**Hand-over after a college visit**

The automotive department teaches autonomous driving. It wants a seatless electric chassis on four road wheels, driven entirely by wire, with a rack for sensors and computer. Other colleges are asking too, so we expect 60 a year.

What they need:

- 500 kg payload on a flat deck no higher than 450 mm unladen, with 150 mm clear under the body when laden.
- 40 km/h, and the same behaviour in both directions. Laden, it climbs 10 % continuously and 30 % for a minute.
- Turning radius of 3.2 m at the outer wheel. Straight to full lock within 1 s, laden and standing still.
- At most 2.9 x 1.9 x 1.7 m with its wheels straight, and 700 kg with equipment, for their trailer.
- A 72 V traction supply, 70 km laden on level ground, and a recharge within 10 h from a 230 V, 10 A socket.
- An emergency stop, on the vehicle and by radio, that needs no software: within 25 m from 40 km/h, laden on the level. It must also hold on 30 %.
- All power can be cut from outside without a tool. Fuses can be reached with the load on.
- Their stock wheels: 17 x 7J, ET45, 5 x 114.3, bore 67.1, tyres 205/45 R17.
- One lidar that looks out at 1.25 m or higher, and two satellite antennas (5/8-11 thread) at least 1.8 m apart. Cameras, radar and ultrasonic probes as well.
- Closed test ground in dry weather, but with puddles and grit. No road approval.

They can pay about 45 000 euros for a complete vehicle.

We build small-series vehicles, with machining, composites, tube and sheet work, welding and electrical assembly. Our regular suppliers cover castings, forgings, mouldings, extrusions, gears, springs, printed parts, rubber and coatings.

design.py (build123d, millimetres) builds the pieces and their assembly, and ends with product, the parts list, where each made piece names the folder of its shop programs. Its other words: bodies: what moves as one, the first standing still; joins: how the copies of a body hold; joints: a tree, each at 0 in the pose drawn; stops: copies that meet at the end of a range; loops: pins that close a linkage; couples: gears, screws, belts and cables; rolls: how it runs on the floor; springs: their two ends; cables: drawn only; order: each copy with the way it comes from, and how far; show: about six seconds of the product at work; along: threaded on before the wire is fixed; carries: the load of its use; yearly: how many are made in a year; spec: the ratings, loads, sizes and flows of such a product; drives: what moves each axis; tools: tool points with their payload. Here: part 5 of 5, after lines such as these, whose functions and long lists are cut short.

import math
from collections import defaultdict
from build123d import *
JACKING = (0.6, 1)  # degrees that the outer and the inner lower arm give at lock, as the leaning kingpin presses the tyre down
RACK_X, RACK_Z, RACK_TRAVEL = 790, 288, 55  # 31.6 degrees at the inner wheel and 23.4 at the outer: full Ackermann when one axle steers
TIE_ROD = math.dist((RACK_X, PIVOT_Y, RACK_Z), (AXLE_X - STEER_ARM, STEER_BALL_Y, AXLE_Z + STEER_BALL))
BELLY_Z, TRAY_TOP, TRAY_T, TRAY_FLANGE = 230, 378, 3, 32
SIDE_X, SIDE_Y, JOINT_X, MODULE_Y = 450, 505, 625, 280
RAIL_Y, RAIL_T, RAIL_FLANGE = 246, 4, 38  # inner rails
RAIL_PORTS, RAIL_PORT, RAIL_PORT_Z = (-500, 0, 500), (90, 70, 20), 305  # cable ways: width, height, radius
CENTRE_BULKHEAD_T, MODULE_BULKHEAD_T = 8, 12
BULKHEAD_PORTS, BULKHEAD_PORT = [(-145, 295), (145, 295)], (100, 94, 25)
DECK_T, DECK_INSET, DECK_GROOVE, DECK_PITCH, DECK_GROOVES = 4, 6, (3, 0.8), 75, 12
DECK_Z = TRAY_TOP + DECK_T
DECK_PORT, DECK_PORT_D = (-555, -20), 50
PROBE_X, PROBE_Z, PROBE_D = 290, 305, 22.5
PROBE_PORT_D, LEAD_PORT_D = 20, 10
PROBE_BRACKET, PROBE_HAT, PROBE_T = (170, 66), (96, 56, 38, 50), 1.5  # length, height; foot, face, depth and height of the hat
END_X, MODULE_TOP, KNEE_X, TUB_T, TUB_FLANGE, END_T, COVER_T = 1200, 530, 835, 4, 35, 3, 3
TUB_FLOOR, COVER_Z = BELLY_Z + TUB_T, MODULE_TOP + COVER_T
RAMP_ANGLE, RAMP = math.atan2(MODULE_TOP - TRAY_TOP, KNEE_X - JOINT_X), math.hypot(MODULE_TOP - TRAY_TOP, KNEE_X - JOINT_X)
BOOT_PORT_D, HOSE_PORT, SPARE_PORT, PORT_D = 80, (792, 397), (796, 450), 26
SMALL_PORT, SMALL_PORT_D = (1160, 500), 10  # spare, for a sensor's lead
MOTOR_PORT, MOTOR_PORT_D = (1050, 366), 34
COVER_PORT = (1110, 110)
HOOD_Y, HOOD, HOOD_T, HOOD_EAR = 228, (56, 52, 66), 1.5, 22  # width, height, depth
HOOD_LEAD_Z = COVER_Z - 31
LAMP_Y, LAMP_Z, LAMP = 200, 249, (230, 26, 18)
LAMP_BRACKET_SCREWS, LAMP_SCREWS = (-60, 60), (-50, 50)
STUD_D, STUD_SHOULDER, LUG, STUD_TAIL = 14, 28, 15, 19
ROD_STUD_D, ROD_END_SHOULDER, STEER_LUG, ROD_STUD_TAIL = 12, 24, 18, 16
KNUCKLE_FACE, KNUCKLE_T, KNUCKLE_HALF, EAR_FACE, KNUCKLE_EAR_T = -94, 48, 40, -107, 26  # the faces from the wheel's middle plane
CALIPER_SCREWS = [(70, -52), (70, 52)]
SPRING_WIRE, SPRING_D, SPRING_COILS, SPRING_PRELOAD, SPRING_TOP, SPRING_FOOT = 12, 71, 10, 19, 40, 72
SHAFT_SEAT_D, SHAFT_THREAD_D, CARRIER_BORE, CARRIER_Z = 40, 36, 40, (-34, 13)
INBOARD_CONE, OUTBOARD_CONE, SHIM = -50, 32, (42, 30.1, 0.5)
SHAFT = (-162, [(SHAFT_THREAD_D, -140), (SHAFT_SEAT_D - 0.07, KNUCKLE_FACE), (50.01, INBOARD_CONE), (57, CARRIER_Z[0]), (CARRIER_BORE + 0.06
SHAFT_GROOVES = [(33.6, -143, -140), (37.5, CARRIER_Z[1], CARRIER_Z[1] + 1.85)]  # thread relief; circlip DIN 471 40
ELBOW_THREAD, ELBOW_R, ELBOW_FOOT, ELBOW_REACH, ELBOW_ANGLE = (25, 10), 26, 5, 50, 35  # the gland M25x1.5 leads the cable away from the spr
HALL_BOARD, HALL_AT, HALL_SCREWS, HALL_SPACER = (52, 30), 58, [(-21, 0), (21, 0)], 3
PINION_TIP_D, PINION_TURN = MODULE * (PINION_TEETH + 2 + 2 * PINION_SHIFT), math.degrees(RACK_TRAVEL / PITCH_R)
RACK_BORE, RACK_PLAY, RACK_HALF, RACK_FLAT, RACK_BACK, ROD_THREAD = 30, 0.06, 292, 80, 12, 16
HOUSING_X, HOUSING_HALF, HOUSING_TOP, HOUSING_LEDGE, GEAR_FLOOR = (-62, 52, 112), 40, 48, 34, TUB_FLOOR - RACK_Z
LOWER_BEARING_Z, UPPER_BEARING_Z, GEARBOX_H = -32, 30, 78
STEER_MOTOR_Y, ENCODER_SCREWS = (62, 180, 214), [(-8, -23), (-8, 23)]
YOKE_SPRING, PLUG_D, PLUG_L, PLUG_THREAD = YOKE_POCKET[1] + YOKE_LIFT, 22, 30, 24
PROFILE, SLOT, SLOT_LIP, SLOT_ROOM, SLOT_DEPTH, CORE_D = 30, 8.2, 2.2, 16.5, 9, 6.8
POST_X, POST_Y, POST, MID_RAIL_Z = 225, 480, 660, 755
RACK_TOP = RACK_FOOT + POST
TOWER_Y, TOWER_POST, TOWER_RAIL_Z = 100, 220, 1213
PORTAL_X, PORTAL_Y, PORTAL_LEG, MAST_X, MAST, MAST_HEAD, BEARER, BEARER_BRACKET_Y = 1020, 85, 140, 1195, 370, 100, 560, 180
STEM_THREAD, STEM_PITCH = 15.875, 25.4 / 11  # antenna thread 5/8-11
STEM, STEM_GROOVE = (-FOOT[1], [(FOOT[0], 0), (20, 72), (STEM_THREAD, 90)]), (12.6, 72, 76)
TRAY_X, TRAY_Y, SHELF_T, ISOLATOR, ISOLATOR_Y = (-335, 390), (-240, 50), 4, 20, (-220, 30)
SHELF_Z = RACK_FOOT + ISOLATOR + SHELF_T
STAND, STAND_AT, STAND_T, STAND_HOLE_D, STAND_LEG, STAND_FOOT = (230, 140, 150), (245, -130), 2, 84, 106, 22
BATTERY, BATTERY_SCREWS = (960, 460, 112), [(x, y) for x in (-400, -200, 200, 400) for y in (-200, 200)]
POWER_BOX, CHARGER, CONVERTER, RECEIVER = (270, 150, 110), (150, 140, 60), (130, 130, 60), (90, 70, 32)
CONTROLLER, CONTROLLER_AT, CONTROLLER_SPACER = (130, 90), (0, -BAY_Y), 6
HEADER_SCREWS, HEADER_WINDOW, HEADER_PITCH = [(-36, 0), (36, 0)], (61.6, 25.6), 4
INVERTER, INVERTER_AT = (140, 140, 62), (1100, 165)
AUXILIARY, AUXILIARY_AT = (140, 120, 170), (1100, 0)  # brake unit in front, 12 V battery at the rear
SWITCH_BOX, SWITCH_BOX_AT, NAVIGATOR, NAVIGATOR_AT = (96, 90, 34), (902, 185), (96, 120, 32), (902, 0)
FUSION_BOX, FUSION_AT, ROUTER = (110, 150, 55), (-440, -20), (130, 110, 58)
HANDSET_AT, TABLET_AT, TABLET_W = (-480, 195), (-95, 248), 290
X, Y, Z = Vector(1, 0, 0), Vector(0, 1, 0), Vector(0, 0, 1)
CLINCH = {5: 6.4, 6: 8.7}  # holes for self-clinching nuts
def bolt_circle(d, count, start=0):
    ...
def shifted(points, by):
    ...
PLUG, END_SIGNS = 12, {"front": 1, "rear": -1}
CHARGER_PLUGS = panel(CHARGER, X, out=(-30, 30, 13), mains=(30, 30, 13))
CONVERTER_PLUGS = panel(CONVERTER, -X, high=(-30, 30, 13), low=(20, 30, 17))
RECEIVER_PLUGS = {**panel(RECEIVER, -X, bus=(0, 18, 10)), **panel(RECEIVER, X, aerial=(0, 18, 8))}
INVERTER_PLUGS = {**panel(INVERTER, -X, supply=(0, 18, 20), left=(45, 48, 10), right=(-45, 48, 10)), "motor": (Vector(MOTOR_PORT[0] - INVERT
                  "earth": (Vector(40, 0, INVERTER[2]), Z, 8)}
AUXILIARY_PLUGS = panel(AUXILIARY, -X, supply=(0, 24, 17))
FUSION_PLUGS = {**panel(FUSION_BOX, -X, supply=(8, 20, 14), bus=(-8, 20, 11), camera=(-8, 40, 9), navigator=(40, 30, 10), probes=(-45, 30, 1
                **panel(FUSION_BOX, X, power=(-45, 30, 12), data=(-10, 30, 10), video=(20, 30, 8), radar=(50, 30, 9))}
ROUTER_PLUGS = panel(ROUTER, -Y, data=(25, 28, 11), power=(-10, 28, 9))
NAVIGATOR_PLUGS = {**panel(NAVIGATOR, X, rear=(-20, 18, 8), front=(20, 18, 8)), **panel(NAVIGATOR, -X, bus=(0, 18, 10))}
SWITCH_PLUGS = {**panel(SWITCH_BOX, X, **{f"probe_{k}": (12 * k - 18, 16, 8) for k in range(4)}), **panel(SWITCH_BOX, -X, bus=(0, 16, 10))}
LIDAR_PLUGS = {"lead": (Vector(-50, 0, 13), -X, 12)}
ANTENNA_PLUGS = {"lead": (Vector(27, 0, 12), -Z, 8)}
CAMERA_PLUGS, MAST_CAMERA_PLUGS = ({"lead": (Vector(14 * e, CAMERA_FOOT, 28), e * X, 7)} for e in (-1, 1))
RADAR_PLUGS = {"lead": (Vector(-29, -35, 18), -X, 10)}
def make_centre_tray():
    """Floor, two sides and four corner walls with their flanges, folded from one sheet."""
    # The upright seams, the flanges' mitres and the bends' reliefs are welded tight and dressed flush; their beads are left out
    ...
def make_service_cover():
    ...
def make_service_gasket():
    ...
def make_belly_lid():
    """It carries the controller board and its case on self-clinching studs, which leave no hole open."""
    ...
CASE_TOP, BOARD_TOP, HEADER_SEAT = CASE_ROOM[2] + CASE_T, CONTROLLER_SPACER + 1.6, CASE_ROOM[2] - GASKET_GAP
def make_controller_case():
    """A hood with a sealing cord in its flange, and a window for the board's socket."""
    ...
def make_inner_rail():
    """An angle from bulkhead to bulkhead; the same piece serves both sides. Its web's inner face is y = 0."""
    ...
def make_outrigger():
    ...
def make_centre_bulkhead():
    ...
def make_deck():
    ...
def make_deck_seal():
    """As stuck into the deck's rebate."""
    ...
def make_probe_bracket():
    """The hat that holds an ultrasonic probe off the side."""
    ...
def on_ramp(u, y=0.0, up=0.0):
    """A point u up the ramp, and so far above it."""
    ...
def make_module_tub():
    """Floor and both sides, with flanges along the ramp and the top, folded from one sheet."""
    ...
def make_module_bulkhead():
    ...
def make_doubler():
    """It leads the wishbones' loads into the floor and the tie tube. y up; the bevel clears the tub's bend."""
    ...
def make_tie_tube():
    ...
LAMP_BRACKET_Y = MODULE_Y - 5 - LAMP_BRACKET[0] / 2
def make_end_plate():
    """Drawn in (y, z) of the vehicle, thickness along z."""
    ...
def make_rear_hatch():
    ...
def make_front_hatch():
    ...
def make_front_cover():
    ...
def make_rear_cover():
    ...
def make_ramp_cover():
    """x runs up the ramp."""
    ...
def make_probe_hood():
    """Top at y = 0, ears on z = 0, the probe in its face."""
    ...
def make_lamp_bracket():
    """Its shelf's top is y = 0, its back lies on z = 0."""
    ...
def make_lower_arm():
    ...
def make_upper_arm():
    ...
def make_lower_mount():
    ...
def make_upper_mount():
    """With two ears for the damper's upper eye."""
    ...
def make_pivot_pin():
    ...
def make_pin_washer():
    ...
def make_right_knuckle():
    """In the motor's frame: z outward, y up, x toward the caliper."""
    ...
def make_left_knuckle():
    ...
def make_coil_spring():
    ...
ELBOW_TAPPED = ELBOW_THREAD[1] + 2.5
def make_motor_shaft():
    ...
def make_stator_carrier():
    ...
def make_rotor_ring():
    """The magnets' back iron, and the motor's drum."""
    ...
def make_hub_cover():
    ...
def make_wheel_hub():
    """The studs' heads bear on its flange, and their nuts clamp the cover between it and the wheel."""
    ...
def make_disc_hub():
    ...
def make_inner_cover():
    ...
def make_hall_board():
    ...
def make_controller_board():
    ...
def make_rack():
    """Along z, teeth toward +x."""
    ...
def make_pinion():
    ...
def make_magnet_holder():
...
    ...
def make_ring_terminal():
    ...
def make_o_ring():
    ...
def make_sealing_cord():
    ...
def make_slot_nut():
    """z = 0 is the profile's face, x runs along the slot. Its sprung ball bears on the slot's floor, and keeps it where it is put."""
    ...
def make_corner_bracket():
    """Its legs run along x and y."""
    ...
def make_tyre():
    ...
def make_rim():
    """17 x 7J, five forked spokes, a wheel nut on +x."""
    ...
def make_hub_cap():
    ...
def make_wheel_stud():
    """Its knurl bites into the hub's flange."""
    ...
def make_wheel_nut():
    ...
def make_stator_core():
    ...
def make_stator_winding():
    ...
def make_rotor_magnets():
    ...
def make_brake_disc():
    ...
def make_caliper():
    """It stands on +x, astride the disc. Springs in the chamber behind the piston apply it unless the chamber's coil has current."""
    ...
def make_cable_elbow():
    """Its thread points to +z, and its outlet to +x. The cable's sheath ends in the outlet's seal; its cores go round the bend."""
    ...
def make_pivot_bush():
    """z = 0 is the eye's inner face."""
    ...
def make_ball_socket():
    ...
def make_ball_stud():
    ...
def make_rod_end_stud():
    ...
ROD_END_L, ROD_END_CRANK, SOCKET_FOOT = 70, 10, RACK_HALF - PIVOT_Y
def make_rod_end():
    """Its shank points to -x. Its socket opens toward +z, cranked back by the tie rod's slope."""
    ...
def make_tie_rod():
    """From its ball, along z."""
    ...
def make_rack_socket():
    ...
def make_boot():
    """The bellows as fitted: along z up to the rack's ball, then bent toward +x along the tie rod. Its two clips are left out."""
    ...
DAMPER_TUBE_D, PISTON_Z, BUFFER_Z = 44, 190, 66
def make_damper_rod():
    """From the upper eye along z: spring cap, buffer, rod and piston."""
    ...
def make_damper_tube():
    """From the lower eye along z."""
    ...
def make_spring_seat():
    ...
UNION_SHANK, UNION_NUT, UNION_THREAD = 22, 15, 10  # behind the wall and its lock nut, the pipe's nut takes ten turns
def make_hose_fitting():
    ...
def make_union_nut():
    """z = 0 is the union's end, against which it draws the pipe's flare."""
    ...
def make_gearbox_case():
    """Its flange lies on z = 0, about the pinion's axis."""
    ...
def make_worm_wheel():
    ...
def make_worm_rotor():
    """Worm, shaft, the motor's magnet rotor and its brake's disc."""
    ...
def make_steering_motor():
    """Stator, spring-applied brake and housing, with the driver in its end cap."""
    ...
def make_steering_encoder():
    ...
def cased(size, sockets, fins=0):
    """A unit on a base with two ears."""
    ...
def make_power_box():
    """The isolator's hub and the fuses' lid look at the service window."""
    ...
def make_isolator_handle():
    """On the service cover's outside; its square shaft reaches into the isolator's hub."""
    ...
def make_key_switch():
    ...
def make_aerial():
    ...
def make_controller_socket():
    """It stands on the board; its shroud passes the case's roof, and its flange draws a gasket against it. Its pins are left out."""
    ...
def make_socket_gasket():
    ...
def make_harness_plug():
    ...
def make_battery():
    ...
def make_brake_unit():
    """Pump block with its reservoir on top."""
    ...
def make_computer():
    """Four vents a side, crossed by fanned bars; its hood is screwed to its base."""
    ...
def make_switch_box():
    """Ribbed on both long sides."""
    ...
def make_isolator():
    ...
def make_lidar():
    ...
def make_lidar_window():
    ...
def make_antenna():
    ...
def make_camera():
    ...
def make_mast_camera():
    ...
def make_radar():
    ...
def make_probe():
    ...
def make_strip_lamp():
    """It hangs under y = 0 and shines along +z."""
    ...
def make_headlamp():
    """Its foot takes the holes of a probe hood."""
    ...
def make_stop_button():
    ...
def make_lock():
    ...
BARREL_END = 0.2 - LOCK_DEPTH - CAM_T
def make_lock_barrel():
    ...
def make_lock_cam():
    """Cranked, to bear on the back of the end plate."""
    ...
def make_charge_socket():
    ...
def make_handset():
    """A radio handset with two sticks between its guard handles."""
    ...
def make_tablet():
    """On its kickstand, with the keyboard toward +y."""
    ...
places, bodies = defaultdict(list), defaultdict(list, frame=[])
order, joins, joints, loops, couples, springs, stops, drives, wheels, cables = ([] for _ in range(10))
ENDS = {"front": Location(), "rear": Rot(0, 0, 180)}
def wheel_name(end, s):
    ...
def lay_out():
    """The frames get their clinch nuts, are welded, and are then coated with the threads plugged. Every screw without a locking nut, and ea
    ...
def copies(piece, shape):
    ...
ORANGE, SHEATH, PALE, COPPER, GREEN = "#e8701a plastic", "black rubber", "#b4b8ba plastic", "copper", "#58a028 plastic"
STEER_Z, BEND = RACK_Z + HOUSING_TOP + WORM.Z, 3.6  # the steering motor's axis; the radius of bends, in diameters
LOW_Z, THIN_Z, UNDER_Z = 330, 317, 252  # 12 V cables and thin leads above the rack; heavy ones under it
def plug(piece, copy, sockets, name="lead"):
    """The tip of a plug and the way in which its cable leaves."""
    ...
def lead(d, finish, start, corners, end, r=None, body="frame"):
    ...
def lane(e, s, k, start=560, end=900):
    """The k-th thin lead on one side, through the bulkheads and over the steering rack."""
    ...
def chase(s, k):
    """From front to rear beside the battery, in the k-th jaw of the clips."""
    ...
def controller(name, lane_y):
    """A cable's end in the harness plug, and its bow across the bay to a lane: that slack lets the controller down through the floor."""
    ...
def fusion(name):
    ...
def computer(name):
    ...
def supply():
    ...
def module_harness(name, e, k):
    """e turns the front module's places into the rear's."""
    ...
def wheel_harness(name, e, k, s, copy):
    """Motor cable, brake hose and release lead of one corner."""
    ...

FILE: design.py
def cover_port(e, k):
    """Down through a cover's grommet, in the k-th of six places."""
    x, y = shifted(bolt_circle(11.5, 6), COVER_PORT)[k]
    return [(e * x, e * y, z) for z in (COVER_Z + 55, COVER_Z - 45)]


def deck_port(end, x, low=LOW_Z + 15):
    """Up through the deck's grommet to the fusion box."""
    return [(DECK_PORT[0] + x, end[0].Y, z) for z in (low, end[0].Z)]


def sensors():
    rear = lambda *points: [(-x, -y, z) for x, y, z in points]
    navigator, switch = (lambda name: plug("Navigator", 0, NAVIGATOR_PLUGS, name)), (lambda name: plug("Switch box", 0, SWITCH_PLUGS, name))
    lead(9, SHEATH, plug("Converter", 1, CONVERTER_PLUGS, "low"), [(-470, -358, 263), (-505, -280, 300), (-530, -200, 300), (-549, -120, 325), *deck_port(fusion("supply"), 6, 325)], fusion("supply"))
    start, bow = controller("computer", -275)
    lead(6, SHEATH, start, [*bow, (-200, -275, 328), (-490, -275, 328), (-490, -130, 345), *deck_port(fusion("bus"), 6)], fusion("bus"))
    mast, end = [(MAST_X + 22, 30, 730), (MAST_X, 22, 690), (MAST_X, 22, 650)], fusion("radar")
    way = [*mast, (1130, 22, 600), (1060, -140, COVER_Z + PROFILE + 4), (985, -140, COVER_Z + PROFILE + 4), (930, -150, COVER_Z + 4), on_ramp(RAMP, -160, 8), on_ramp(0, -215, 8)]
    lead(5, SHEATH, plug("Radar", 0, RADAR_PLUGS), way + [(x, y, DECK_Z + 3) for x, y in ((560, -215), (280, -60), (-260, end[0].Y))] + [(-320, end[0].Y, end[0].Z)], end)
    way = [*rear(*((MAST_X + LEAD_OFF, LEAD_OFF, z) for z in (860, 650))), *cover_port(-1, 0), *lane(-1, -1, 5, 1000, 600), *deck_port(fusion("camera"), -10)]
    lead(4, SHEATH, plug("Mast camera", 0, MAST_CAMERA_PLUGS), way, fusion("camera"))
    antenna = [(PORTAL_X + 27, 0, 770), (PORTAL_X + 85, 35, 748)]
    way = [*antenna, *cover_port(1, 3), (1000, 0, 440), *lane(1, -1, 5, 960, 560), *chase(-1, 1), *lane(-1, -1, 6, 560, 1000), *cover_port(-1, 3)[::-1], *rear((1070, 20, 588), (982, 20, 588))]
    lead(4, SHEATH, plug("Antenna", 0, ANTENNA_PLUGS), way, navigator("front"))
    coil = [(1108 + x, 25 + y, COVER_Z + 3 + 1.1 * (12 - k)) for k, (x, y) in enumerate([(55, 55), (55, -55), (-55, -55), (-55, 55)] * 3)]
    lead(4, SHEATH, plug("Antenna", 1, ANTENNA_PLUGS), rear((PORTAL_X - 27, 0, 770), (PORTAL_X - 85, 10, 745), (PORTAL_X - 60, 10, 630), (1065, 10, 630), (1075, 80, 570), *coil[:-2], (1075, -30, 540), (1050, -25, 580), (982, -20, 580)), navigator("rear"), r=55)
    for start, end in ((navigator("bus"), fusion("navigator")), (switch("bus"), fusion("probes"))):
        lead(6, SHEATH, start, [(-805, start[0].Y, 532), (-650, (start[0].Y + 3 * end[0].Y) / 4, 412), (-580, end[0].Y, end[0].Z)], end)
    for k, s in enumerate((-1, 1, -1, 1)):
        start, port = switch(f"probe_{k}"), cover_port(-1, (1, 2, 4, 5)[k])
        way = [(-982, start[0].Y, start[0].Z), (-982, start[0].Y, 590), *port]
        if k < 2:
            lead(4, SHEATH, start, way + [(-1140, s * HOOD_Y, 480), (-1170, s * HOOD_Y, HOOD_LEAD_Z)], ((-END_X - HOOD[2] + 18, s * HOOD_Y, HOOD_LEAD_Z), X))
            continue
        back = lambda x: ((x, s * (SIDE_Y + PROBE_HAT[2] - 18), PROBE_Z), -s * Y)
        way += [(-1000, s * 100, 430), *lane(-1, s, 2, 940, 533), (-533, s * 330, THIN_Z), (-420, s * 465, THIN_Z), (-PROBE_X - 3, s * 465, PROBE_Z)]
        lead(4, SHEATH, start, way, back(-PROBE_X - 3))
        lead(4, SHEATH, back(3 - PROBE_X), [(3 - PROBE_X, s * 475, PROBE_Z), (-200, s * 464, 243), (200, s * 464, 243), (PROBE_X, s * 475, PROBE_Z)], back(PROBE_X))


def rack_harness():
    spare = {"power": (7, SHEATH, [(-344, -130, 390), (-330, -225, 388), (-120, -215, 388), (-120, -120, 388), (-300, -150, 388), (-356, -240, 440), (-345, -200, 516)]),
             "data": (6, PALE, [(-340, -60, 430), (-340, -200, 400), (-430, -235, 392), (-450, -200, 470), (-380, -175, 560)]),
             "video": (4, SHEATH, [(-342, 30, 470), (-342, 60, 590), (-470, 40, 620), (-335, -50, 600)])}
    for name, (d, finish, loop) in spare.items():
        lead(d, finish, fusion(name), loop, computer(name), r=50)
    side = Vector(TABLET_AT[0] - TABLET_W / 2, TABLET_AT[1] + 9, RACK_TOP + 38), -X
    lead(4, SHEATH, side, [(-272, 285, 1100), (-262, 289, 880), (-262, 150, 750), (-345, 30, 680)], computer("tablet"), r=120)
    ring_x, inside, under = STAND_AT[0] + STAND_LEG_X, LEAD_OFF, RACK_TOP - PROFILE - 7
    for name, socket, d, out in (("router", "data", 6, -255), ("router_power", "power", 5, -275)):
        start, end = computer(name), plug("Router", 0, ROUTER_PLUGS, socket)
        y, z, x = start[0].Y, start[0].Z, ring_x + 3 * d - 18
        lead(d, SHEATH, start, [(x, y, z), (x, out, z), (x, out, end[0].Z - 20), (end[0].X, out, end[0].Z)], end, r=45)
    for start, d, socket, off in ((plug("Lidar", 0, LIDAR_PLUGS), 7, "lidar", 0), (plug("Camera", 0, CAMERA_PLUGS), 4, "tower", SECOND_LEAD)):
        end, x, y = computer(socket), inside + off - POST_X, POST_Y - inside - off
        down = (-inside - off, TOWER_Y - inside - off)
        way = [(start[0].X - BEND * d - 1, down[1], start[0].Z - 40), (*down, 1170), (*down, under), (down[0], y, under), (x, y, under), (x, y, end[0].Z), (end[0].X, 120, end[0].Z)]
        lead(d, PALE if socket == "lidar" else SHEATH, start, way, end)
    for copy, s, socket in ((1, -1, "right"), (2, 1, "left")):
        start, end, (x, y) = plug("Camera", copy, CAMERA_PLUGS), computer(socket), (POST_X - inside, s * (POST_Y - inside))
        way = [(x, y, start[0].Z - 60)] if s > 0 else [(start[0].X - 40, y, under), (-x, y, under), (-x, y, MID_RAIL_Z + inside), (x, y, MID_RAIL_Z + inside)]
        lead(4, SHEATH, start, [*way, (x, y, SHELF_Z + 15), (105, s * 260, SHELF_Z + 15), (105, end[0].Y, end[0].Z)], end)


# Supply rails. Both cores of a supply, and the phases and signal lines of a motor, are drawn as one cable
#   72 V:   battery, 73.6 V 120 Ah, 300 A (400 A peak), over two 70 mm2 cables to the power box: main fuse, isolator, insulation monitor, precharge, contactors.
#           Behind the key's contactor: both converters (15 A). Behind the drive contactor: four inverters (fused 125 A, twin 16 mm2). Before both: the charger (25 A).
#   230 V:  inlet with a 10 A fuse and a 30 mA residual-current trip, three cores of 1.5 mm2 to the isolated charger. Its earth has a stud of its own in the tray's floor;
#           the modules are bonded through the masked faces of their bulkheads, and each inverter's case to its module's stud.
#   12 V:   first converter, 13.8 V 58 A, buffered by the auxiliary battery (125 A, twin 16 mm2), which passes the isolator's second pole and the key's relay. Then the power box's fuses:
#           brake unit (30 A, twin 6 mm2), controller (5 A; on its board the logic and the receiver have a fuse each), lamps (7.5 A; on the board each end has a fuse), stop loop (2 A);
#           and, behind the safety relay, each steering driver (60 A, twin 6 mm2; 49 A at rated load, peak torque up to half speed) and the calipers' release coils (5 A an axle).
#   12 V S: second converter, 13.8 V 58 A, to the fusion box's fuses: computer (25 A), radar, navigator and probe controller;
#           the computer feeds the router, the lidar and the rack cameras.
# Drives and inputs
#   on and off:       the key switch; when it is off nothing draws from either battery. The isolator's handle beside it cuts both batteries, without a tool.
#   hub motor:        its inverter, 75 A rated and 220 A peak; three phases of 16 mm2, Hall lines and thermistor in one cable through the hollow shaft.
#   steering motor:   the driver in its end cap, which also lifts the motor's brake; the encoder on the pinion is plugged into it.
#   service brakes:   the brake unit's pump, over four pipes and hoses; its supply stays on in a stop.
#   stop brakes:      the calipers' springs, 4 x 300 N m: 0.35 g laden, and they park it on 30 %. Each release coil has its lead from the power box.
#   CAN 1:            brake unit (terminated), inverters, steering drivers, controller, battery, last rear inverter (terminated).
#   CAN 2:            controller (terminated), receiver, fusion box and computer (terminated). The receiver's aerial stands on the deck.
#   stop loop:        both stop buttons, the inlet's contact (open while a cord is plugged in), the safety relay's coil, the receiver's stop relay and the controller's switch, in series.
#                     When it opens, the relay drops the drive contactor, both steering supplies and the release coils: all six drives are dead and braked, without software.
#                     The controller's switch opens if the board loses its supply, its watchdog resets it, or a unit on CAN 1 falls silent.
#                     The controller senses the loop before and behind the coil, so it tells a button from the radio's stop, and adds the service brakes.
#   probes:           the probe controller; antennas: the navigator; radar and mast camera: the fusion box; lidar and rack cameras: the computer.

def wire_up():
    supply()
    for k, (name, e) in enumerate(END_SIGNS.items()):
        module_harness(name, e, k)
        for copy, s in enumerate((1, -1), 2 * k):
            wheel_harness(name, e, k, s, copy)
    sensors()
    rack_harness()


if __name__ == "__main__":
    lay_out()
    wire_up()
    assembly = Compound(children=[
        *copies("Centre tray", make_centre_tray()),  # Centre tray
        *copies("Inner rail", make_inner_rail()),  # Inner rail
        *copies("Outrigger", make_outrigger()),  # Outrigger
        *copies("Centre bulkhead", make_centre_bulkhead()),  # Centre bulkhead
        *copies("Module tub", make_module_tub()),  # Module tub
        *copies("Module bulkhead", make_module_bulkhead()),  # Module bulkhead
        *copies("Tie tube", make_tie_tube()),  # Tie tube
        *copies("End plate", make_end_plate()),  # End plate
        *copies("Probe bracket", make_probe_bracket()),  # Probe bracket
        *copies("Probe hood", make_probe_hood()),  # Probe hood
        *copies("Lamp bracket", make_lamp_bracket()),  # Lamp bracket
        *copies("Router stand", make_router_stand()),  # Router stand
        *copies("Belly lid", make_belly_lid()),  # Belly lid
        *copies("Doubler", make_doubler()),  # Doubler
        *copies("Controller case", make_controller_case()),  # Controller case
        *copies("Deck", make_deck()),  # Deck
        *copies("Front cover", make_front_cover()),  # Front cover
        *copies("Rear cover", make_rear_cover()),  # Rear cover
        *copies("Ramp cover", make_ramp_cover()),  # Ramp cover
        *copies("Front hatch", make_front_hatch()),  # Front hatch
        *copies("Rear hatch", make_rear_hatch()),  # Rear hatch
        *copies("Service cover", make_service_cover()),  # Service cover
        *copies("Service gasket", make_service_gasket()),  # Service gasket
        *copies("Upper arm", make_upper_arm()),  # Upper arm
        *copies("Lower mount", make_lower_mount()),  # Lower mount
        *copies("Upper mount", make_upper_mount()),  # Upper mount
        *copies("Lower arm", make_lower_arm()),  # Lower arm
        *copies("Left knuckle", make_left_knuckle()),  # Left knuckle
        *copies("Right knuckle", make_right_knuckle()),  # Right knuckle
        *copies("Pivot pin", make_pivot_pin()),  # Pivot pin
        *copies("Pin washer", make_pin_washer()),  # Pin washer
        *copies("Coil spring", make_coil_spring()),  # Coil spring
        *copies("Motor shaft", make_motor_shaft()),  # Motor shaft
        *copies("Stator carrier", make_stator_carrier()),  # Stator carrier
        *copies("Rotor ring", make_rotor_ring()),  # Rotor ring
        *copies("Hub cover", make_hub_cover()),  # Hub cover
        *copies("Inner cover", make_inner_cover()),  # Inner cover
        *copies("Wheel hub", make_wheel_hub()),  # Wheel hub
        *copies("Disc hub", make_disc_hub()),  # Disc hub
        *copies("Hall board", make_hall_board()),  # Hall board
        *copies("Controller board", make_controller_board()),  # Controller board
        *copies("Rack", make_rack()),  # Rack
        *copies("Pinion", make_pinion()),  # Pinion
        *copies("Magnet holder", make_magnet_holder()),  # Magnet holder
        *copies("Pinion housing", make_pinion_housing()),  # Pinion housing
        *copies("Rack tube", make_rack_tube()),  # Rack tube
        *copies("Rack pedestal", make_rack_pedestal()),  # Rack pedestal
        *copies("Rack bush", make_rack_bush()),  # Rack bush
        *copies("Yoke", make_yoke()),  # Yoke
        *copies("Yoke spring", make_yoke_spring()),  # Yoke spring
        *copies("Base rail", make_base_rail()),  # Base rail
        *copies("Deck bearer", make_deck_bearer()),  # Deck bearer
        *copies("Sill rail", make_rail(RAILS["Sill rail"])),  # Sill rail
        *copies("Rack post", make_rail(RAILS["Rack post"])),  # Rack post
        *copies("Cross rail", make_rail(RAILS["Cross rail"])),  # Cross rail
        *copies("Side rail", make_rail(RAILS["Side rail"])),  # Side rail
        *copies("Tower post", make_rail(RAILS["Tower post"])),  # Tower post
        *copies("Tower head", make_rail(RAILS["Tower head"])),  # Tower head
        *copies("Tower rung", make_rail(RAILS["Tower rung"])),  # Tower rung
        *copies("Bearer", make_rail(RAILS["Bearer"])),  # Bearer
        *copies("Portal leg", make_rail(RAILS["Portal leg"])),  # Portal leg
        *copies("Portal head", make_rail(RAILS["Portal head"])),  # Portal head
        *copies("Mast tie", make_rail(RAILS["Mast tie"])),  # Mast tie
        *copies("Mast", make_rail(RAILS["Mast"])),  # Mast
        *copies("Mast head", make_rail(RAILS["Mast head"])),  # Mast head
        *copies("Lidar plate", make_lidar_plate()),  # Lidar plate
        *copies("Antenna plate", make_antenna_plate()),  # Antenna plate
        *copies("Computer shelf", make_computer_shelf()),  # Computer shelf
        *copies("Antenna stem", make_antenna_stem()),  # Antenna stem
        *copies("Sign panel", make_sign_panel()),  # Sign panel
        *copies("Clear cover", make_clear_cover()),  # Clear cover
        *copies("Tyre", make_tyre()),  # Tyre
        *copies("Rim", make_rim()),  # Rim
        *copies("Hub cap", make_hub_cap()),  # Hub cap
        *copies("Wheel stud", make_wheel_stud()),  # Wheel stud
        *copies("Wheel nut", make_wheel_nut()),  # Wheel nut
        *copies("Stator core", make_stator_core()),  # Stator core
        *copies("Stator winding", make_stator_winding()),  # Stator winding
        *copies("Rotor magnets", make_rotor_magnets()),  # Rotor magnets
        *copies("Inner race 6302", make_inner_race("6302")),  # Inner race 6302
        *copies("Outer race 6302", make_outer_race("6302")),  # Outer race 6302
        *copies("Inner race 6204", make_inner_race("6204")),  # Inner race 6204
        *copies("Outer race 6204", make_outer_race("6204")),  # Outer race 6204
        *copies("Cone 32010X", make_bearing_cone("32010X")),  # Cone 32010X
        *copies("Cup 32010X", make_bearing_cup("32010X")),  # Cup 32010X
        *copies("Cone 32006X", make_bearing_cone("32006X")),  # Cone 32006X
        *copies("Cup 32006X", make_bearing_cup("32006X")),  # Cup 32006X
        *copies("Bearing shim", make_ring(*SHIM)),  # Bearing shim
        *copies("O-ring", make_o_ring()),  # O-ring
        *copies("Cable elbow", make_cable_elbow()),  # Cable elbow
        *copies("Sealing cord", make_sealing_cord()),  # Sealing cord
        *copies("Deck seal", make_deck_seal()),  # Deck seal
        *copies("Controller socket", make_controller_socket()),  # Controller socket
        *copies("Socket gasket", make_socket_gasket()),  # Socket gasket
        *copies("Harness plug", make_harness_plug()),  # Harness plug
        *copies("Lock ring", make_ring(56, DAMPER_TUBE_D, 5)),  # Lock ring
        *copies("Pipe clip", make_pipe_clip()),  # Pipe clip
        *copies("Cable tie", make_cable_tie(LEAD_OFF)),  # Cable tie
        *copies("Long cable tie", make_cable_tie(LEAD_OFF + SECOND_LEAD)),  # Long cable tie
        *copies("Ring terminal", make_ring_terminal()),  # Ring terminal
        *copies("Shaft seal", make_ring(65.2, 50, 8)),  # Shaft seal
        *copies("Circlip 40", make_circlip(37.5, 46.5, 1.75)),  # Circlip 40
        *copies("Circlip 20", make_circlip(19, 23.4, 1.2)),  # Circlip 20
        *copies("Key 12x8x40", make_key(12, 8, 40)),  # Key 12x8x40
        *copies("Key 8x7x36", make_key(8, 7, 36)),  # Key 8x7x36
        *copies("Key 6x6x45", make_key(6, 6, 45)),  # Key 6x6x45
        *copies("Shaft washer", make_ring(58, SHAFT_THREAD_D + 0.5, 3)),  # Shaft washer
        *copies("Shaft nut", make_nut(SHAFT_THREAD_D, 50, 14)),  # Shaft nut
        *copies("Brake disc", make_brake_disc()),  # Brake disc
        *copies("Caliper", make_caliper()),  # Caliper
        *copies("Hose fitting", make_hose_fitting()),  # Hose fitting
        *copies("Hose clip", make_hose_clip()),  # Hose clip
        *copies("Union nut", make_union_nut()),  # Union nut
        *copies("Pivot bush", make_pivot_bush()),  # Pivot bush
        *copies("Ball socket", make_ball_socket()),  # Ball socket
        *copies("Ball stud", make_ball_stud()),  # Ball stud
        *copies("Rod end", make_rod_end()),  # Rod end

        *copies("Rod end stud", make_rod_end_stud()),  # Rod end stud
        *copies("Tie rod", make_tie_rod()),  # Tie rod
        *copies("Rack socket", make_rack_socket()),  # Rack socket
        *copies("Boot", make_boot()),  # Boot
        *copies("Damper rod", make_damper_rod()),  # Damper rod
        *copies("Damper tube", make_damper_tube()),  # Damper tube
        *copies("Spring seat", make_spring_seat()),  # Spring seat
        *copies("Gearbox case", make_gearbox_case()),  # Gearbox case
        *copies("Steering motor", make_steering_motor()),  # Steering motor
        *copies("Worm rotor", make_worm_rotor()),  # Worm rotor
        *copies("Worm wheel", make_worm_wheel()),  # Worm wheel
        *copies("Steering encoder", make_steering_encoder()),  # Steering encoder
        *copies("Encoder magnet", make_magnet()),  # Encoder magnet
        *copies("Yoke plug", make_set_screw(PLUG_D, PLUG_L)),  # Yoke plug
        *copies("Battery", make_battery()),  # Battery
        *copies("Power box", make_power_box()),  # Power box
        *copies("Charger", cased(CHARGER, CHARGER_PLUGS, fins=10)),  # Charger
        *copies("Converter", cased(CONVERTER, CONVERTER_PLUGS, fins=10)),  # Converter
        *copies("Receiver", cased(RECEIVER, RECEIVER_PLUGS)),  # Receiver
        *copies("Inverter", cased(INVERTER, INVERTER_PLUGS)),  # Inverter
        *copies("Brake unit", make_brake_unit()),  # Brake unit
        *copies("Auxiliary battery", cased(AUXILIARY, AUXILIARY_PLUGS)),  # Auxiliary battery
        *copies("Stop button", make_stop_button()),  # Stop button
        *copies("Key switch", make_key_switch()),  # Key switch
        *copies("Isolator handle", make_isolator_handle()),  # Isolator handle
        *copies("Aerial", make_aerial()),  # Aerial
        *copies("Charge socket", make_charge_socket()),  # Charge socket
        *copies("Computer", make_computer()),  # Computer
        *copies("Router", cased(ROUTER, ROUTER_PLUGS)),  # Router
        *copies("Fusion box", cased(FUSION_BOX, FUSION_PLUGS)),  # Fusion box
        *copies("Switch box", make_switch_box()),  # Switch box
        *copies("Navigator", cased(NAVIGATOR, NAVIGATOR_PLUGS)),  # Navigator
        *copies("Lidar", make_lidar()),  # Lidar
        *copies("Lidar window", make_lidar_window()),  # Lidar window
        *copies("Antenna", make_antenna()),  # Antenna
        *copies("Camera", make_camera()),  # Camera
        *copies("Mast camera", make_mast_camera()),  # Mast camera
        *copies("Radar", make_radar()),  # Radar
        *copies("Probe", make_probe()),  # Probe
        *copies("Tail lamp", make_strip_lamp()),  # Tail lamp
        *copies("Position lamp", make_strip_lamp()),  # Position lamp
        *copies("Headlamp", make_headlamp()),  # Headlamp
        *copies("Lock", make_lock()),  # Lock
        *copies("Lock barrel", make_lock_barrel()),  # Lock barrel
        *copies("Lock cam", make_lock_cam()),  # Lock cam
        *copies("Thin nut M22", make_nut(22, 27, 5)),  # Thin nut M22
        *copies("Handset", make_handset()),  # Handset
        *copies("Tablet", make_tablet()),  # Tablet
        *copies("Isolator", make_isolator()),  # Isolator
        *copies("Side grommet", make_grommet(MOTOR_PORT_D, TUB_T)),  # Side grommet
        *copies("Blind grommet", make_grommet(PORT_D, TUB_T, bore=0)),  # Blind grommet
        *copies("Small blind grommet", make_grommet(SMALL_PORT_D, TUB_T, bore=0)),  # Small blind grommet
        *copies("Rail port trim", make_edge_trim(RAIL_PORT, RAIL_T)),  # Rail port trim
        *copies("Bulkhead port trim", make_edge_trim(BULKHEAD_PORT, CENTRE_BULKHEAD_T + MODULE_BULKHEAD_T)),  # Bulkhead port trim
        *copies("Cover grommet", make_grommet(PORT_D, COVER_T)),  # Cover grommet
        *copies("Probe grommet", make_grommet(PROBE_PORT_D, TRAY_T, bore=12)),  # Probe grommet
        *copies("Lead grommet", make_grommet(LEAD_PORT_D, END_T)),  # Lead grommet
        *copies("Deck grommet", make_grommet(DECK_PORT_D, DECK_T)),  # Deck grommet
        *copies("Stand grommet", make_grommet(STAND_HOLE_D, STAND_T)),  # Stand grommet
        *copies("Corner bracket", make_corner_bracket()),  # Corner bracket
        *copies("Bright bracket", make_corner_bracket()),  # Bright bracket
        *copies("Slot nut", make_slot_nut()),  # Slot nut
        *copies("Board spacer 3", make_ring(6, 3.2, HALL_SPACER)),  # Board spacer 3
        *copies("Board spacer 6", make_ring(6, 3.2, CONTROLLER_SPACER)),  # Board spacer 6
        *copies("Cap screw M3x10", make_cap_screw(3, 10)),  # Cap screw M3x10
        *copies("Cap screw M4x10", make_cap_screw(4, 10)),  # Cap screw M4x10
        *copies("Cap screw M5x100", make_cap_screw(5, 100)),  # Cap screw M5x100
        *copies("Cap screw M6x12", make_cap_screw(6, 12)),  # Cap screw M6x12
        *copies("Cap screw M6x14", make_cap_screw(6, 14)),  # Cap screw M6x14
        *copies("Cap screw M6x16", make_cap_screw(6, 16)),  # Cap screw M6x16
        *copies("Cap screw M6x35", make_cap_screw(6, 35)),  # Cap screw M6x35
        *copies("Cap screw M10x30", make_cap_screw(10, 30)),  # Cap screw M10x30
        *copies("Cap screw M10x40", make_cap_screw(10, 40)),  # Cap screw M10x40
        *copies("Cap screw M10x60", make_cap_screw(10, 60)),  # Cap screw M10x60
        *copies("Cap screw M10x80", make_cap_screw(10, 80)),  # Cap screw M10x80
        *copies("Cap screw M12x20", make_cap_screw(12, 20)),  # Cap screw M12x20
        *copies("Button screw M5x8", make_button_screw(5, 8)),  # Button screw M5x8
        *copies("Button screw M5x10", make_button_screw(5, 10)),  # Button screw M5x10
        *copies("Button screw M5x12", make_button_screw(5, 12)),  # Button screw M5x12
        *copies("Button screw M6x10", make_button_screw(6, 10)),  # Button screw M6x10
        *copies("Button screw M6x12", make_button_screw(6, 12)),  # Button screw M6x12
        *copies("Button screw M6x20", make_button_screw(6, 20)),  # Button screw M6x20
        *copies("Button screw M8x16", make_button_screw(8, 16)),  # Button screw M8x16
        *copies("Button screw M8x20", make_button_screw(8, 20)),  # Button screw M8x20
        *copies("Button screw M8x30", make_button_screw(8, 30)),  # Button screw M8x30
        *copies("Button screw M10x20", make_button_screw(10, 20)),  # Button screw M10x20
        *copies("Clinch stud M3x16", make_clinch_stud(3, 16)),  # Clinch stud M3x16
        *copies("Clinch stud M4x16", make_clinch_stud(4, 16)),  # Clinch stud M4x16
        *copies("Washer M3", make_ring(7, 3.2, 0.5)),  # Washer M3
        *copies("Washer M4", make_ring(9, 4.3, 0.8)),  # Washer M4
        *copies("Washer M6", make_ring(18, 6.4, 1.6)),  # Washer M6
        *copies("Lock nut M3", make_nut(3, 5.5, 2.4, 1.6)),  # Lock nut M3
        *copies("Lock nut M4", make_nut(4, 7, 3.2, 1.8)),  # Lock nut M4
        *copies("Lock nut M5", make_nut(5, 8, 4.7, 1.5)),  # Lock nut M5
        *copies("Lock nut M14", make_nut(14, 21, 12.8, 4.2)),  # Lock nut M14
        *copies("Thin nut M10", make_nut(10, 16, 5)),  # Thin nut M10
        *copies("Sunk screw M6x14", make_sunk_screw(6, 14)),  # Sunk screw M6x14
        *copies("Set screw M6x10", make_set_screw(6, 10)),  # Set screw M6x10
        *copies("Lock nut M10", make_nut(10, 16, 8.4, 3)),  # Lock nut M10
        *copies("Lock nut M12", make_nut(12, 18, 10.8, 3.6)),  # Lock nut M12
        *copies("Jam nut M14", make_nut(14, 21, 7)),  # Jam nut M14
        *copies("Clinch nut M5", make_clinch_nut(5, CLINCH[5], 8.7, 2)),  # Clinch nut M5
        *copies("Clinch nut M6", make_clinch_nut(6, CLINCH[6], 11, 4)),  # Clinch nut M6
        *copies("Dowel 10x20", make_dowel(10, 20)),  # Dowel 10x20
        *copies("Dowel 4x10", make_dowel(4, 10)),  # Dowel 4x10
        *copies("Diamond pin", make_diamond_pin()),  # Diamond pin
    ])

STEEL, ALUMINIUM, SHEET_ALUMINIUM, PROFILE_ALLOY = "mild steel S235", "aluminium 6061-T6", "aluminium 5052-H32", "aluminium 6063-T6"
GREY, BLACK = "#7d8283 paint", "#1c1c1e paint"
WHEEL, STATOR = "alloy wheel 17 x 7J ET45 5 x 114.3 with tyre 205/45 R17", "wound hub motor stator 240 x 60, 72 V 4.4 kW, with Hall sensors and thermistor"
BALL_JOINT, ROD_END, INNER_ROD = "press-in suspension ball joint 38, collar stud M14x1.5", "tie rod end M14x1.5 with ball stud M12", "inner tie rod with axial ball joint M14x1.5"
COILOVER, LIDAR = "coil-over damper 362, stroke 64, eyes 10", "32-line lidar 100, 12 V 12 W"
TURN_LOCK, GEARMOTOR = "quarter-turn key lock M22", "worm gearbox size 50, 60:1, with brushless motor 12 V 500 W, spring-applied brake and driver"
LAMP_THREADS = [{"male": False, "d": 5, "pitch": 0.8, "from": [x, 0, 0], "to": [x, -9, 0]} for x in (u + LAMP_BRACKET_Y - LAMP_Y for u in LAMP_SCREWS)]


def thread(male, d, pitch, z0, z1, centre=(0, 0)):
    return {"male": male, "d": d, "pitch": pitch, "from": [*centre, z0], "to": [*centre, z1]}


def stud_thread(d, pitch, seat_z, tail):
    return thread(True, d, pitch, seat_z - 4, seat_z + tail)


def made(name, material, finish, **more):
    return {"folder": name.lower().replace(" ", "_"), "material": material, "finish": finish, **more}


def bought(name, finish=None, grams=None, **more):
    return {"bought": name, **({"finish": finish} if finish else {}), **({"grams": grams} if grams else {}), **more}


def steer(front, rear):
    """Both pinions, as shares of full lock; the suspension keeps the tyres on the road."""
    shares = {"front": front, "rear": rear}
    return {**{f"{end} steering": round(share * PINION_TURN) for end, share in shares.items()},
            **{f"{wheel_name(end, s)} suspension": round(abs(share) * JACKING[s * share > 0], 2) for end, share in shares.items() for s in (1, -1)}}


product = {
    "name": "Drive-by-wire skateboard chassis with sensor rack",
    "yearly": 60,
    "pieces": {
        "Centre tray": made("Centre tray", STEEL, GREY),
        "Inner rail": made("Inner rail", STEEL, GREY),
        "Outrigger": made("Outrigger", STEEL, GREY),
        "Centre bulkhead": made("Centre bulkhead", STEEL, GREY),
        "Module tub": made("Module tub", STEEL, GREY),
        "Module bulkhead": made("Module bulkhead", STEEL, GREY),
        "Tie tube": made("Tie tube", STEEL, GREY),
        "End plate": made("End plate", STEEL, GREY),
        "Probe bracket": made("Probe bracket", STEEL, GREY),
        "Probe hood": made("Probe hood", STEEL, GREY),
        "Lamp bracket": made("Lamp bracket", STEEL, GREY),
        "Router stand": made("Router stand", STEEL, GREY),
        "Belly lid": made("Belly lid", STEEL, GREY),
        "Doubler": made("Doubler", "structural steel S355", GREY),
        "Controller case": made("Controller case", "PA12", "#55575a plastic"),
        "Deck": made("Deck", SHEET_ALUMINIUM, GREY),
        "Front cover": made("Front cover", SHEET_ALUMINIUM, GREY),
        "Rear cover": made("Rear cover", SHEET_ALUMINIUM, GREY),
        "Ramp cover": made("Ramp cover", SHEET_ALUMINIUM, GREY),
        "Front hatch": made("Front hatch", SHEET_ALUMINIUM, GREY),
        "Rear hatch": made("Rear hatch", SHEET_ALUMINIUM, GREY),
        "Service cover": made("Service cover", SHEET_ALUMINIUM, GREY),
        "Service gasket": made("Service gasket", "rubber EPDM", "black rubber"),
        "Upper arm": made("Upper arm", ALUMINIUM, BLACK),
        "Lower mount": made("Lower mount", ALUMINIUM, BLACK),
        "Upper mount": made("Upper mount", ALUMINIUM, BLACK),
        "Lower arm": made("Lower arm", ALUMINIUM, BLACK),
        "Left knuckle": made("Left knuckle", "aluminium 7075-T6", BLACK),
        "Right knuckle": made("Right knuckle", "aluminium 7075-T6", BLACK),
        "Pivot pin": made("Pivot pin", "hardened shaft steel", "zinc steel"),
        "Pin washer": made("Pin washer", "free-cutting steel 11SMnPb30", "zinc steel"),
        "Coil spring": made("Coil spring", "spring steel", "#c8202a paint"),
        "Motor shaft": made("Motor shaft", "alloy steel 42CrMo4", "blackened steel",
                            threads=[thread(True, SHAFT_THREAD_D, 1.5, SHAFT[0], SHAFT_GROOVES[0][1]), thread(False, ELBOW_THREAD[0], 1.5, SHAFT[0], SHAFT[0] + ELBOW_TAPPED)]),
        "Stator carrier": made("Stator carrier", ALUMINIUM, "aluminium"),
        "Rotor ring": made("Rotor ring", STEEL, BLACK),
        "Hub cover": made("Hub cover", ALUMINIUM, BLACK),
        "Inner cover": made("Inner cover", ALUMINIUM, BLACK),
        "Wheel hub": made("Wheel hub", "steel C45", "blackened steel"),
        "Disc hub": made("Disc hub", "steel C45", "zinc steel"),
        "Hall board": made("Hall board", "FR4", "green plastic"),
        "Controller board": made("Controller board", "FR4", "green plastic"),
        "Rack": made("Rack", "steel C45", "steel"),
        "Pinion": made("Pinion", "case-hardening steel 16MnCr5", "steel"),
        "Magnet holder": made("Magnet holder", "brass C360", "brass"),
        "Pinion housing": made("Pinion housing", ALUMINIUM, "aluminium", threads=[{"male": False, "d": PLUG_D, "pitch": 1.5, "from": [HOUSING_X[0], 0, 0], "to": [HOUSING_X[0] + PLUG_THREAD, 0, 0]}]),
        "Rack tube": made("Rack tube", ALUMINIUM, "aluminium"),
        "Rack pedestal": made("Rack pedestal", ALUMINIUM, "aluminium"),
        "Rack bush": made("Rack bush", "phosphor bronze", "bronze"),
        "Yoke": made("Yoke", "acetal (POM)", "white plastic"),
        "Yoke spring": made("Yoke spring", "spring steel", "steel"),
        "Base rail": made("Base rail", PROFILE_ALLOY, BLACK),
        "Deck bearer": made("Deck bearer", PROFILE_ALLOY, BLACK),
        "Sill rail": made("Sill rail", PROFILE_ALLOY, BLACK),
        "Rack post": made("Rack post", PROFILE_ALLOY, BLACK),
        "Cross rail": made("Cross rail", PROFILE_ALLOY, BLACK),
        "Side rail": made("Side rail", PROFILE_ALLOY, BLACK),
        "Tower post": made("Tower post", PROFILE_ALLOY, BLACK),
        "Tower head": made("Tower head", PROFILE_ALLOY, BLACK),
        "Tower rung": made("Tower rung", PROFILE_ALLOY, BLACK),
        "Bearer": made("Bearer", PROFILE_ALLOY, BLACK),
        "Portal leg": made("Portal leg", PROFILE_ALLOY, BLACK),
        "Portal head": made("Portal head", PROFILE_ALLOY, BLACK),
        "Mast tie": made("Mast tie", PROFILE_ALLOY, BLACK),
        "Mast": made("Mast", PROFILE_ALLOY, BLACK),
        "Mast head": made("Mast head", PROFILE_ALLOY, BLACK),
        "Lidar plate": made("Lidar plate", SHEET_ALUMINIUM, BLACK),
        "Antenna plate": made("Antenna plate", SHEET_ALUMINIUM, BLACK),
        "Computer shelf": made("Computer shelf", SHEET_ALUMINIUM, "aluminium"),
        "Antenna stem": made("Antenna stem", ALUMINIUM, "aluminium", threads=[thread(True, STEM_THREAD, STEM_PITCH, STEM_GROOVE[2], STEM[1][2][1])]),
        "Sign panel": made("Sign panel", "acrylic", "#e4e4ee plastic"),
        "Clear cover": made("Clear cover", "acrylic", "clear"),
        "Tyre": bought(WHEEL, "#2b2c2e rubber", 9000, material="rubber"),
        "Rim": bought(WHEEL, "#18181b paint", 9000, material="aluminium"),
        "Hub cap": bought("wheel centre cap 62", "aluminium", 25),
        "Wheel stud": bought("knurled wheel stud M12x1.5, 10.9", "steel", 45, threads=[thread(True, 12, 1.5, 44, 67)]),
        "Wheel nut": bought("closed cone wheel nut M12x1.5", "chrome", 40, threads=[thread(False, 12, 1.5, 50, 71)]),
        "Stator core": bought(STATOR, "steel", 5650),
        "Stator winding": bought(STATOR, "copper", 2600),
        "Rotor magnets": bought("segmented NdFeB rotor magnet ring, 32 poles, 250 x 242 x 60", "nickel", 1320),
        "Inner race 6302": bought("deep groove ball bearing 6302-2RS", "steel", 24),
        "Outer race 6302": bought("deep groove ball bearing 6302-2RS", "steel", 58),
        "Inner race 6204": bought("deep groove ball bearing 6204-2RS", "steel", 33),
        "Outer race 6204": bought("deep groove ball bearing 6204-2RS", "steel", 73),
        "Cone 32010X": bought("taper roller bearing 32010X", "steel", 250),
        "Cup 32010X": bought("taper roller bearing 32010X", "steel", 120),
        "Cone 32006X": bought("taper roller bearing 32006X", "steel", 115),
        "Cup 32006X": bought("taper roller bearing 32006X", "steel", 55),
        "Bearing shim": bought("shim washer DIN 988 30 x 42, 0.1 to 1 thick", "steel", 3),
        "O-ring": bought("ORING 247x2", material="rubber NBR"),
        "Cable elbow": bought("90 degree cable gland M25x1.5 for cables of 13 to 18, IP68", "black plastic", 45, material="PA6", threads=[thread(True, ELBOW_THREAD[0], 1.5, 0, ELBOW_THREAD[1])]),
        "Sealing cord": bought("O-ring cord 3, spliced", "black rubber", 4, material="rubber EPDM"),
        "Deck seal": bought("self-adhesive closed-cell EPDM foam strip 6 x 3", "black rubber", 12, material="foam"),
        "Controller socket": bought("sealed 35-way board socket, upright, with flange", "black plastic", 45, material="PBT-GF30", threads=[thread(False, 3, 0.5, HEADER_SEAT, HEADER_SEAT - 7.5, p) for p in HEADER_SCREWS]),
        "Socket gasket": bought("flange gasket for a sealed 35-way board socket", "black rubber", 2, material="silicone"),
        "Harness plug": bought("sealed, keyed 35-way plug with latch and wire seals, IP67", "black plastic", 40, material="PBT-GF30"),
        "Lock ring": bought("lock ring M44x1.5", "aluminium", 12, threads=[thread(False, DAMPER_TUBE_D, 1.5, 0, 5)]),
        "Pipe clip": bought("barbed push-in clip for two pipes of 5", "black plastic", 2, material="PA6"),
        "Cable tie": bought("cable tie 200 x 4.8", "black plastic", 1, material="PA6", flexible=True),
        "Long cable tie": bought("cable tie 250 x 4.8", "black plastic", 1.2, material="PA6", flexible=True),
        "Ring terminal": bought("crimp ring terminal M5 for 2.5 mm2", "tin", 2, material="copper"),
        "Shaft seal": bought("rotary shaft seal 50 x 65 x 8", "black rubber", 18, material="rubber NBR"),
        "Circlip 40": bought("retaining clip DIN 471 40 x 1.75", "blackened steel", 6, material="spring steel", flexible=True),
        "Circlip 20": bought("retaining clip DIN 471 20 x 1.2", "blackened steel", 1.3, material="spring steel", flexible=True),
        "Key 12x8x40": bought("parallel key DIN 6885 A 12 x 8 x 40", "steel", 29),
        "Key 8x7x36": bought("parallel key DIN 6885 A 8 x 7 x 36", "steel", 15),
        "Key 6x6x45": bought("parallel key DIN 6885 A 6 x 6 x 45", "steel", 12),
        "Shaft washer": bought("hardened washer 36.5 x 58 x 3", "zinc steel", 38),
        "Shaft nut": bought("self-locking axle nut M36x1.5", "zinc steel", 125, threads=[thread(False, SHAFT_THREAD_D, 1.5, 0, 14)]),
        "Brake disc": bought("solid brake disc 240 x 10", "#55565a paint", 2900, material="cast iron"),
        "Caliper": bought("hydraulic brake caliper with pads and spring-applied stop brake 300 N m, released at 12 V 25 W", "#c8202a paint", 3000,
                          threads=[thread(False, 10, 1.5, EAR_FACE, EAR_FACE + 17.5, p) for p in CALIPER_SCREWS]),
        "Hose fitting": bought("brake pipe bulkhead union M10x1", "zinc steel", 35, threads=[thread(True, 10, 1, 0, -UNION_SHANK)]),
        "Hose clip": bought("rubber-lined P-clip DIN 3016-1, 7 x 15, hole 6.4", "zinc steel", 7),
        "Union nut": bought("female brake pipe nut M10x1", "zinc steel", 11, threads=[thread(False, 10, 1, 0, -UNION_THREAD)]),
        "Pivot bush": bought("flanged steel-backed pivot bush 20 x 30 x 36", "black plastic", 45),
        "Ball socket": bought(BALL_JOINT, "blackened steel", 150),
        "Ball stud": bought(BALL_JOINT, "blackened steel", 125, threads=[stud_thread(STUD_D, 1.5, STUD_SHOULDER + LUG, STUD_TAIL)]),
        "Rod end": bought(ROD_END, "black paint", 190, threads=[{"male": False, "d": 14, "pitch": 1.5, "from": [-ROD_END_L, 0, 0], "to": [36 - ROD_END_L, 0, 0]}]),
        "Rod end stud": bought(ROD_END, "blackened steel", 95, threads=[stud_thread(ROD_STUD_D, 1.75, ROD_END_SHOULDER + STEER_LUG, ROD_STUD_TAIL)]),
        "Tie rod": bought(INNER_ROD, "black paint", 320, threads=[thread(True, 14, 1.5, TIE_ROD - ROD_END_L - 20, TIE_ROD - ROD_END_L + 26)]),
        "Rack socket": bought(INNER_ROD, "steel", 210, threads=[thread(True, 14, 1.5, SOCKET_FOOT, SOCKET_FOOT - ROD_THREAD)]),
        "Boot": bought("steering rack bellows 44/14 with its clips", "black rubber", 80, material="TPE", flexible=True),
        "Damper rod": bought(COILOVER, "aluminium", 520),
        "Damper tube": bought(COILOVER, "black paint", 900, threads=[thread(True, DAMPER_TUBE_D, 1.5, 54, 120)]),
        "Spring seat": bought("threaded spring seat M44x1.5", "aluminium", 55, threads=[thread(False, DAMPER_TUBE_D, 1.5, SPRING_FOOT - 8, SPRING_FOOT + 8)]),
        "Gearbox case": bought(GEARMOTOR, "aluminium", 1800, threads=[thread(False, 4, 0.7, GEARBOX_H, GEARBOX_H - 9, p) for p in ENCODER_SCREWS]),
        "Steering motor": bought(GEARMOTOR, "black paint", 2500),
        "Worm rotor": bought(GEARMOTOR, "steel", 1050),
        "Worm wheel": bought(GEARMOTOR, "bronze", 1100),
        "Steering encoder": bought("absolute multi-turn magnetic encoder, 14 bit, 5 V", "black plastic", 60),
        "Encoder magnet": bought("MAGNET 6x3"),
        "Yoke plug": bought("flat-point socket set screw M22x1.5 x 30", "zinc steel", 70, threads=[thread(True, PLUG_D, 1.5, 0, -PLUG_L)]),
        "Battery": bought("LiFePO4 traction battery 73.6 V 120 Ah with BMS, protection and thermistors", "#30343a paint", 100000, threads=[thread(False, 10, 1.5, 0, 20, p) for p in BATTERY_SCREWS]),
        "Power box": bought("power distribution box 72 V 300 A and 12 V, IP67: fuses, two-pole isolator, insulation monitor, precharge, contactors, safety relay", "black paint", 4800),
        "Charger": bought("isolated on-board charger 230 V to 72 V, 1.5 kW, IP67", "aluminium", 2200),
        "Converter": bought("DC-DC converter 72 V to 13.8 V, 800 W, IP67", "aluminium", 1500),
        "Receiver": bought("radio receiver with stop relay, CAN and aerial socket, 12 V 2 W, IP67", "black plastic", 200),
        "Inverter": bought("motor inverter 72 V, 75 A rated, 220 A peak, CAN", "#3a3d42 paint", 1900),
        "Brake unit": bought("electro-hydraulic brake unit, two circuits, with reservoir, 12 V 300 W", "aluminium", 4200),
        "Auxiliary battery": bought("LiFePO4 battery 12.8 V 30 Ah with protection and thermistor", "black plastic", 4000),
        "Stop button": bought("latching emergency stop button 22 mm, two NC contacts, 12 V 5 A", "red plastic", 50, threads=[thread(True, 22, 1.5, 0, -16)]),
        "Key switch": bought("key switch 22 mm, off and on, 12 V 5 A, IP65", "chrome", 60, threads=[thread(True, 22, 1.5, 0, -16)]),
        "Isolator handle": bought("door-coupling isolator handle M22 with 8 mm square shaft, IP65", "red plastic", 70, threads=[thread(True, 22, 1.5, 0, -14)]),
        "Aerial": bought("low-profile radio aerial 46, stud M10x1, IP67", "black plastic", 40, threads=[thread(True, 10, 1, 0, -14)]),
        "Charge socket": bought("charge inlet 230 V, IP65, with earth contact, 10 A fuse, 30 mA residual-current trip, drive-away contact, flange seal and cap", "black plastic", 160),
        "Computer": bought("vehicle computer with GPU, 12 V 250 W", "#6f7272 paint", 6500),
        "Router": bought("mobile router, 12 V 8 W", "#26282a paint", 700),
        "Fusion box": bought("sensor fusion and power hub, 12 V 10 W", "black paint", 800),
        "Switch box": bought("ultrasonic probe controller, 12 V 3 W", "#26282a paint", 350),
        "Navigator": bought("satellite-inertial navigation unit, 12 V 5 W", "#2c2e36 paint", 480),
        "Lidar": bought(LIDAR, "aluminium", 940, threads=[thread(False, 6, 1, 0, 10)]),
        "Lidar window": bought(LIDAR, "#101216 plastic", 60, material="PC"),
        "Antenna": bought("GNSS survey antenna 150, 5/8-11, power over coax", "white plastic", 380, threads=[thread(False, STEM_THREAD, STEM_PITCH, 0, 22)]),
        "Camera": bought("vehicle camera on an angle foot, power over coax", "black paint", 70),
        "Mast camera": bought("vehicle camera on a straight foot, power over coax", "black paint", 70),
        "Radar": bought("77 GHz radar, 12 V 6 W", "black plastic", 260),
        "Probe": bought("ultrasonic probe M22x1.5, 12 V", "black plastic", 20, threads=[thread(True, 22, 1.5, 0, -14)]),
        "Tail lamp": bought("red LED strip lamp 230, 12 V 3 W", "#e0303c plastic", 90, threads=LAMP_THREADS),
        "Position lamp": bought("white LED strip lamp 230, 12 V 3 W", "white plastic", 90, threads=LAMP_THREADS),
        "Headlamp": bought("round LED headlamp 60, 12 V 10 W", "black paint", 260),
        "Lock": bought(TURN_LOCK, "chrome", 28, threads=[thread(True, 22, 1.5, 0, -14)]),
        "Lock barrel": bought(TURN_LOCK, "chrome", 30, threads=[thread(False, 5, 0.8, BARREL_END, BARREL_END + 10)]),
        "Lock cam": bought("cranked cam for a quarter-turn lock", "zinc steel", 20),
        "Thin nut M22": bought("thin lock nut M22x1.5", "zinc steel", 10, threads=[thread(False, 22, 1.5, 0, 5)]),
        "Handset": bought("industrial radio handset with two sticks and a stop button", "#e8562a plastic", 1400),
        "Tablet": bought("tablet computer with kickstand and keyboard", "#3c4046 paint", 1100, prop=True),
        "Isolator": bought("rubber-metal mount 25 x 20, M6 stud and M6 socket", "black rubber", 25, threads=[thread(True, 6, 1, 0, -8), thread(False, 6, 1, ISOLATOR, ISOLATOR - 10)]),
        "Side grommet": bought("grommet 34 for 4 mm sheet", "black rubber", 7, material="rubber EPDM"),
        "Blind grommet": bought("blind grommet 26 for 4 mm sheet", "black rubber", 8, material="rubber EPDM"),
        "Small blind grommet": bought("blind grommet 10 for 4 mm sheet", "black rubber", 1, material="rubber EPDM"),
        "Rail port trim": bought("edge trim for 4 mm plate", "black rubber", 6, material="rubber EPDM"),
        "Bulkhead port trim": bought("edge trim for 20 mm plate", "black rubber", 18, material="rubber EPDM"),
        "Cover grommet": bought("grommet 26 for 3 mm sheet", "black rubber", 4, material="rubber EPDM"),
        "Probe grommet": bought("grommet 20 for 3 mm sheet", "black rubber", 3, material="rubber EPDM"),
        "Lead grommet": bought("grommet 10 for 3 mm sheet", "black rubber", 1, material="rubber EPDM"),
        "Deck grommet": bought("grommet 50 for 4 mm sheet", "black rubber", 9, material="rubber EPDM"),
        "Stand grommet": bought("grommet 84 for 2 mm sheet", "black rubber", 13, material="rubber EPDM"),
        "Corner bracket": bought("die-cast corner bracket 35 x 35 x 28 for profile 30", "black paint", 25),
        "Bright bracket": bought("unpainted die-cast corner bracket 35 x 35 x 28 for profile 30", "aluminium", 25),
        "Slot nut": bought("slot nut M6 with spring ball for profile 30, slot 8", "zinc steel", 7, threads=[thread(False, 6, 1, -0.7, -6.8)]),
        "Board spacer 3": bought("nylon spacer 3.2 x 6 x 3", "white plastic", 0.07, material="PA6"),
        "Board spacer 6": bought("nylon spacer 3.2 x 6 x 6", "white plastic", 0.14, material="PA6"),
        "Cap screw M3x10": bought("ISO4762 M3x10"),
        "Cap screw M4x10": bought("ISO4762 M4x10"),
        "Cap screw M5x100": bought("ISO4762 M5x100"),
        "Cap screw M6x12": bought("ISO4762 M6x12", "zinc steel"),
        "Cap screw M6x14": bought("ISO4762 M6x14", "zinc steel"),
        "Cap screw M6x16": bought("ISO4762 M6x16"),
        "Cap screw M6x35": bought("ISO4762 M6x35"),
        "Cap screw M10x30": bought("ISO4762 M10x30"),
        "Cap screw M10x40": bought("ISO4762 M10x40"),
        "Cap screw M10x60": bought("ISO4762 M10x60", "zinc steel"),
        "Cap screw M10x80": bought("ISO4762 M10x80"),
        "Cap screw M12x20": bought("ISO4762 M12x20"),
        "Button screw M5x8": bought("ISO7380 M5x8", "zinc steel"),
        "Button screw M5x10": bought("ISO7380 M5x10", "zinc steel"),
        "Button screw M5x12": bought("ISO7380 M5x12", "zinc steel"),
        "Button screw M6x10": bought("ISO7380 M6x10", "zinc steel"),
        "Button screw M6x12": bought("ISO7380 M6x12", "zinc steel"),
        "Button screw M6x20": bought("ISO7380 M6x20", "zinc steel"),
        "Button screw M8x16": bought("ISO7380 M8x16"),
        "Button screw M8x20": bought("ISO7380 M8x20"),
        "Button screw M8x30": bought("ISO7380 M8x30"),
        "Button screw M10x20": bought("ISO7380 M10x20", "zinc steel"),
        "Clinch stud M3x16": bought("STUD M3x16"),
        "Clinch stud M4x16": bought("STUD M4x16"),
        "Washer M3": bought("ISO7089 M3"),
        "Washer M4": bought("ISO7089 M4"),
        "Washer M6": bought("wide washer ISO 7093 6.4 x 18 x 1.6", "zinc steel", 3),
        "Lock nut M3": bought("ISO10511 M3"),
        "Lock nut M4": bought("ISO10511 M4"),
        "Lock nut M5": bought("ISO7040 M5"),
        "Lock nut M14": bought("ISO10511 M14x1.5"),
        "Thin nut M10": bought("ISO4035 M10x1"),
        "Sunk screw M6x14": bought("ISO10642 M6x14"),
        "Set screw M6x10": bought("ISO4026 M6x10"),
        "Lock nut M10": bought("ISO7040 M10"),
        "Lock nut M12": bought("ISO7040 M12"),
        "Jam nut M14": bought("ISO4035 M14x1.5"),
        "Clinch nut M5": bought("CLINCH M5"),
        "Clinch nut M6": bought("CLINCH M6"),
        "Dowel 10x20": bought("ISO2338 10x20"),
        "Dowel 4x10": bought("ISO2338 4x10"),
        "Diamond pin": bought("diamond locating pin 4 x 10, press-fit shank, head 3.98, hardened", "steel", 1),
    },
    "bodies": dict(bodies),
    "joins": joins,
    "joints": joints,
    "loops": loops,
    "couples": couples,
    "stops": stops,
    "springs": springs,
    "drives": drives,
    "cables": cables,
    "rolls": {"along": [1, 0, 0], "wheels": wheels},
    "order": order,
    "tools": [{"on": "Deck-1", "at": [0, 0, DECK_Z], "payload_kg": 500}],
    "carries": [{"on": ["Deck-1"], "newtons": 4900}],
    # The tyres span 2516; lamps and probes stand beyond them. 500 kg for the bare chassis, and an estimate of 45 kg for the rack, the stands and their equipment
    "spec": {"size": [2560, 1670, 1460], "grams": 545000, "volts": 72,
             "work": [{"drive": f"{end} steering", "by": "motor", "out": f"{end} rack", "travel": 2 * RACK_TRAVEL - 1, "newtons": 4000, "rated": 60000} for end in ENDS]},
    "show": [{"move": {"roll": 900}, "seconds": 1.5},
             {"move": steer(0.95, -0.95), "seconds": 1},
             {"move": steer(0, -0.95), "seconds": 1},
             {"move": steer(-0.95, -0.95), "seconds": 1},
             {"move": steer(0, 0), "seconds": 1},
             {"move": {"roll": 0}, "seconds": 1.5}],
}
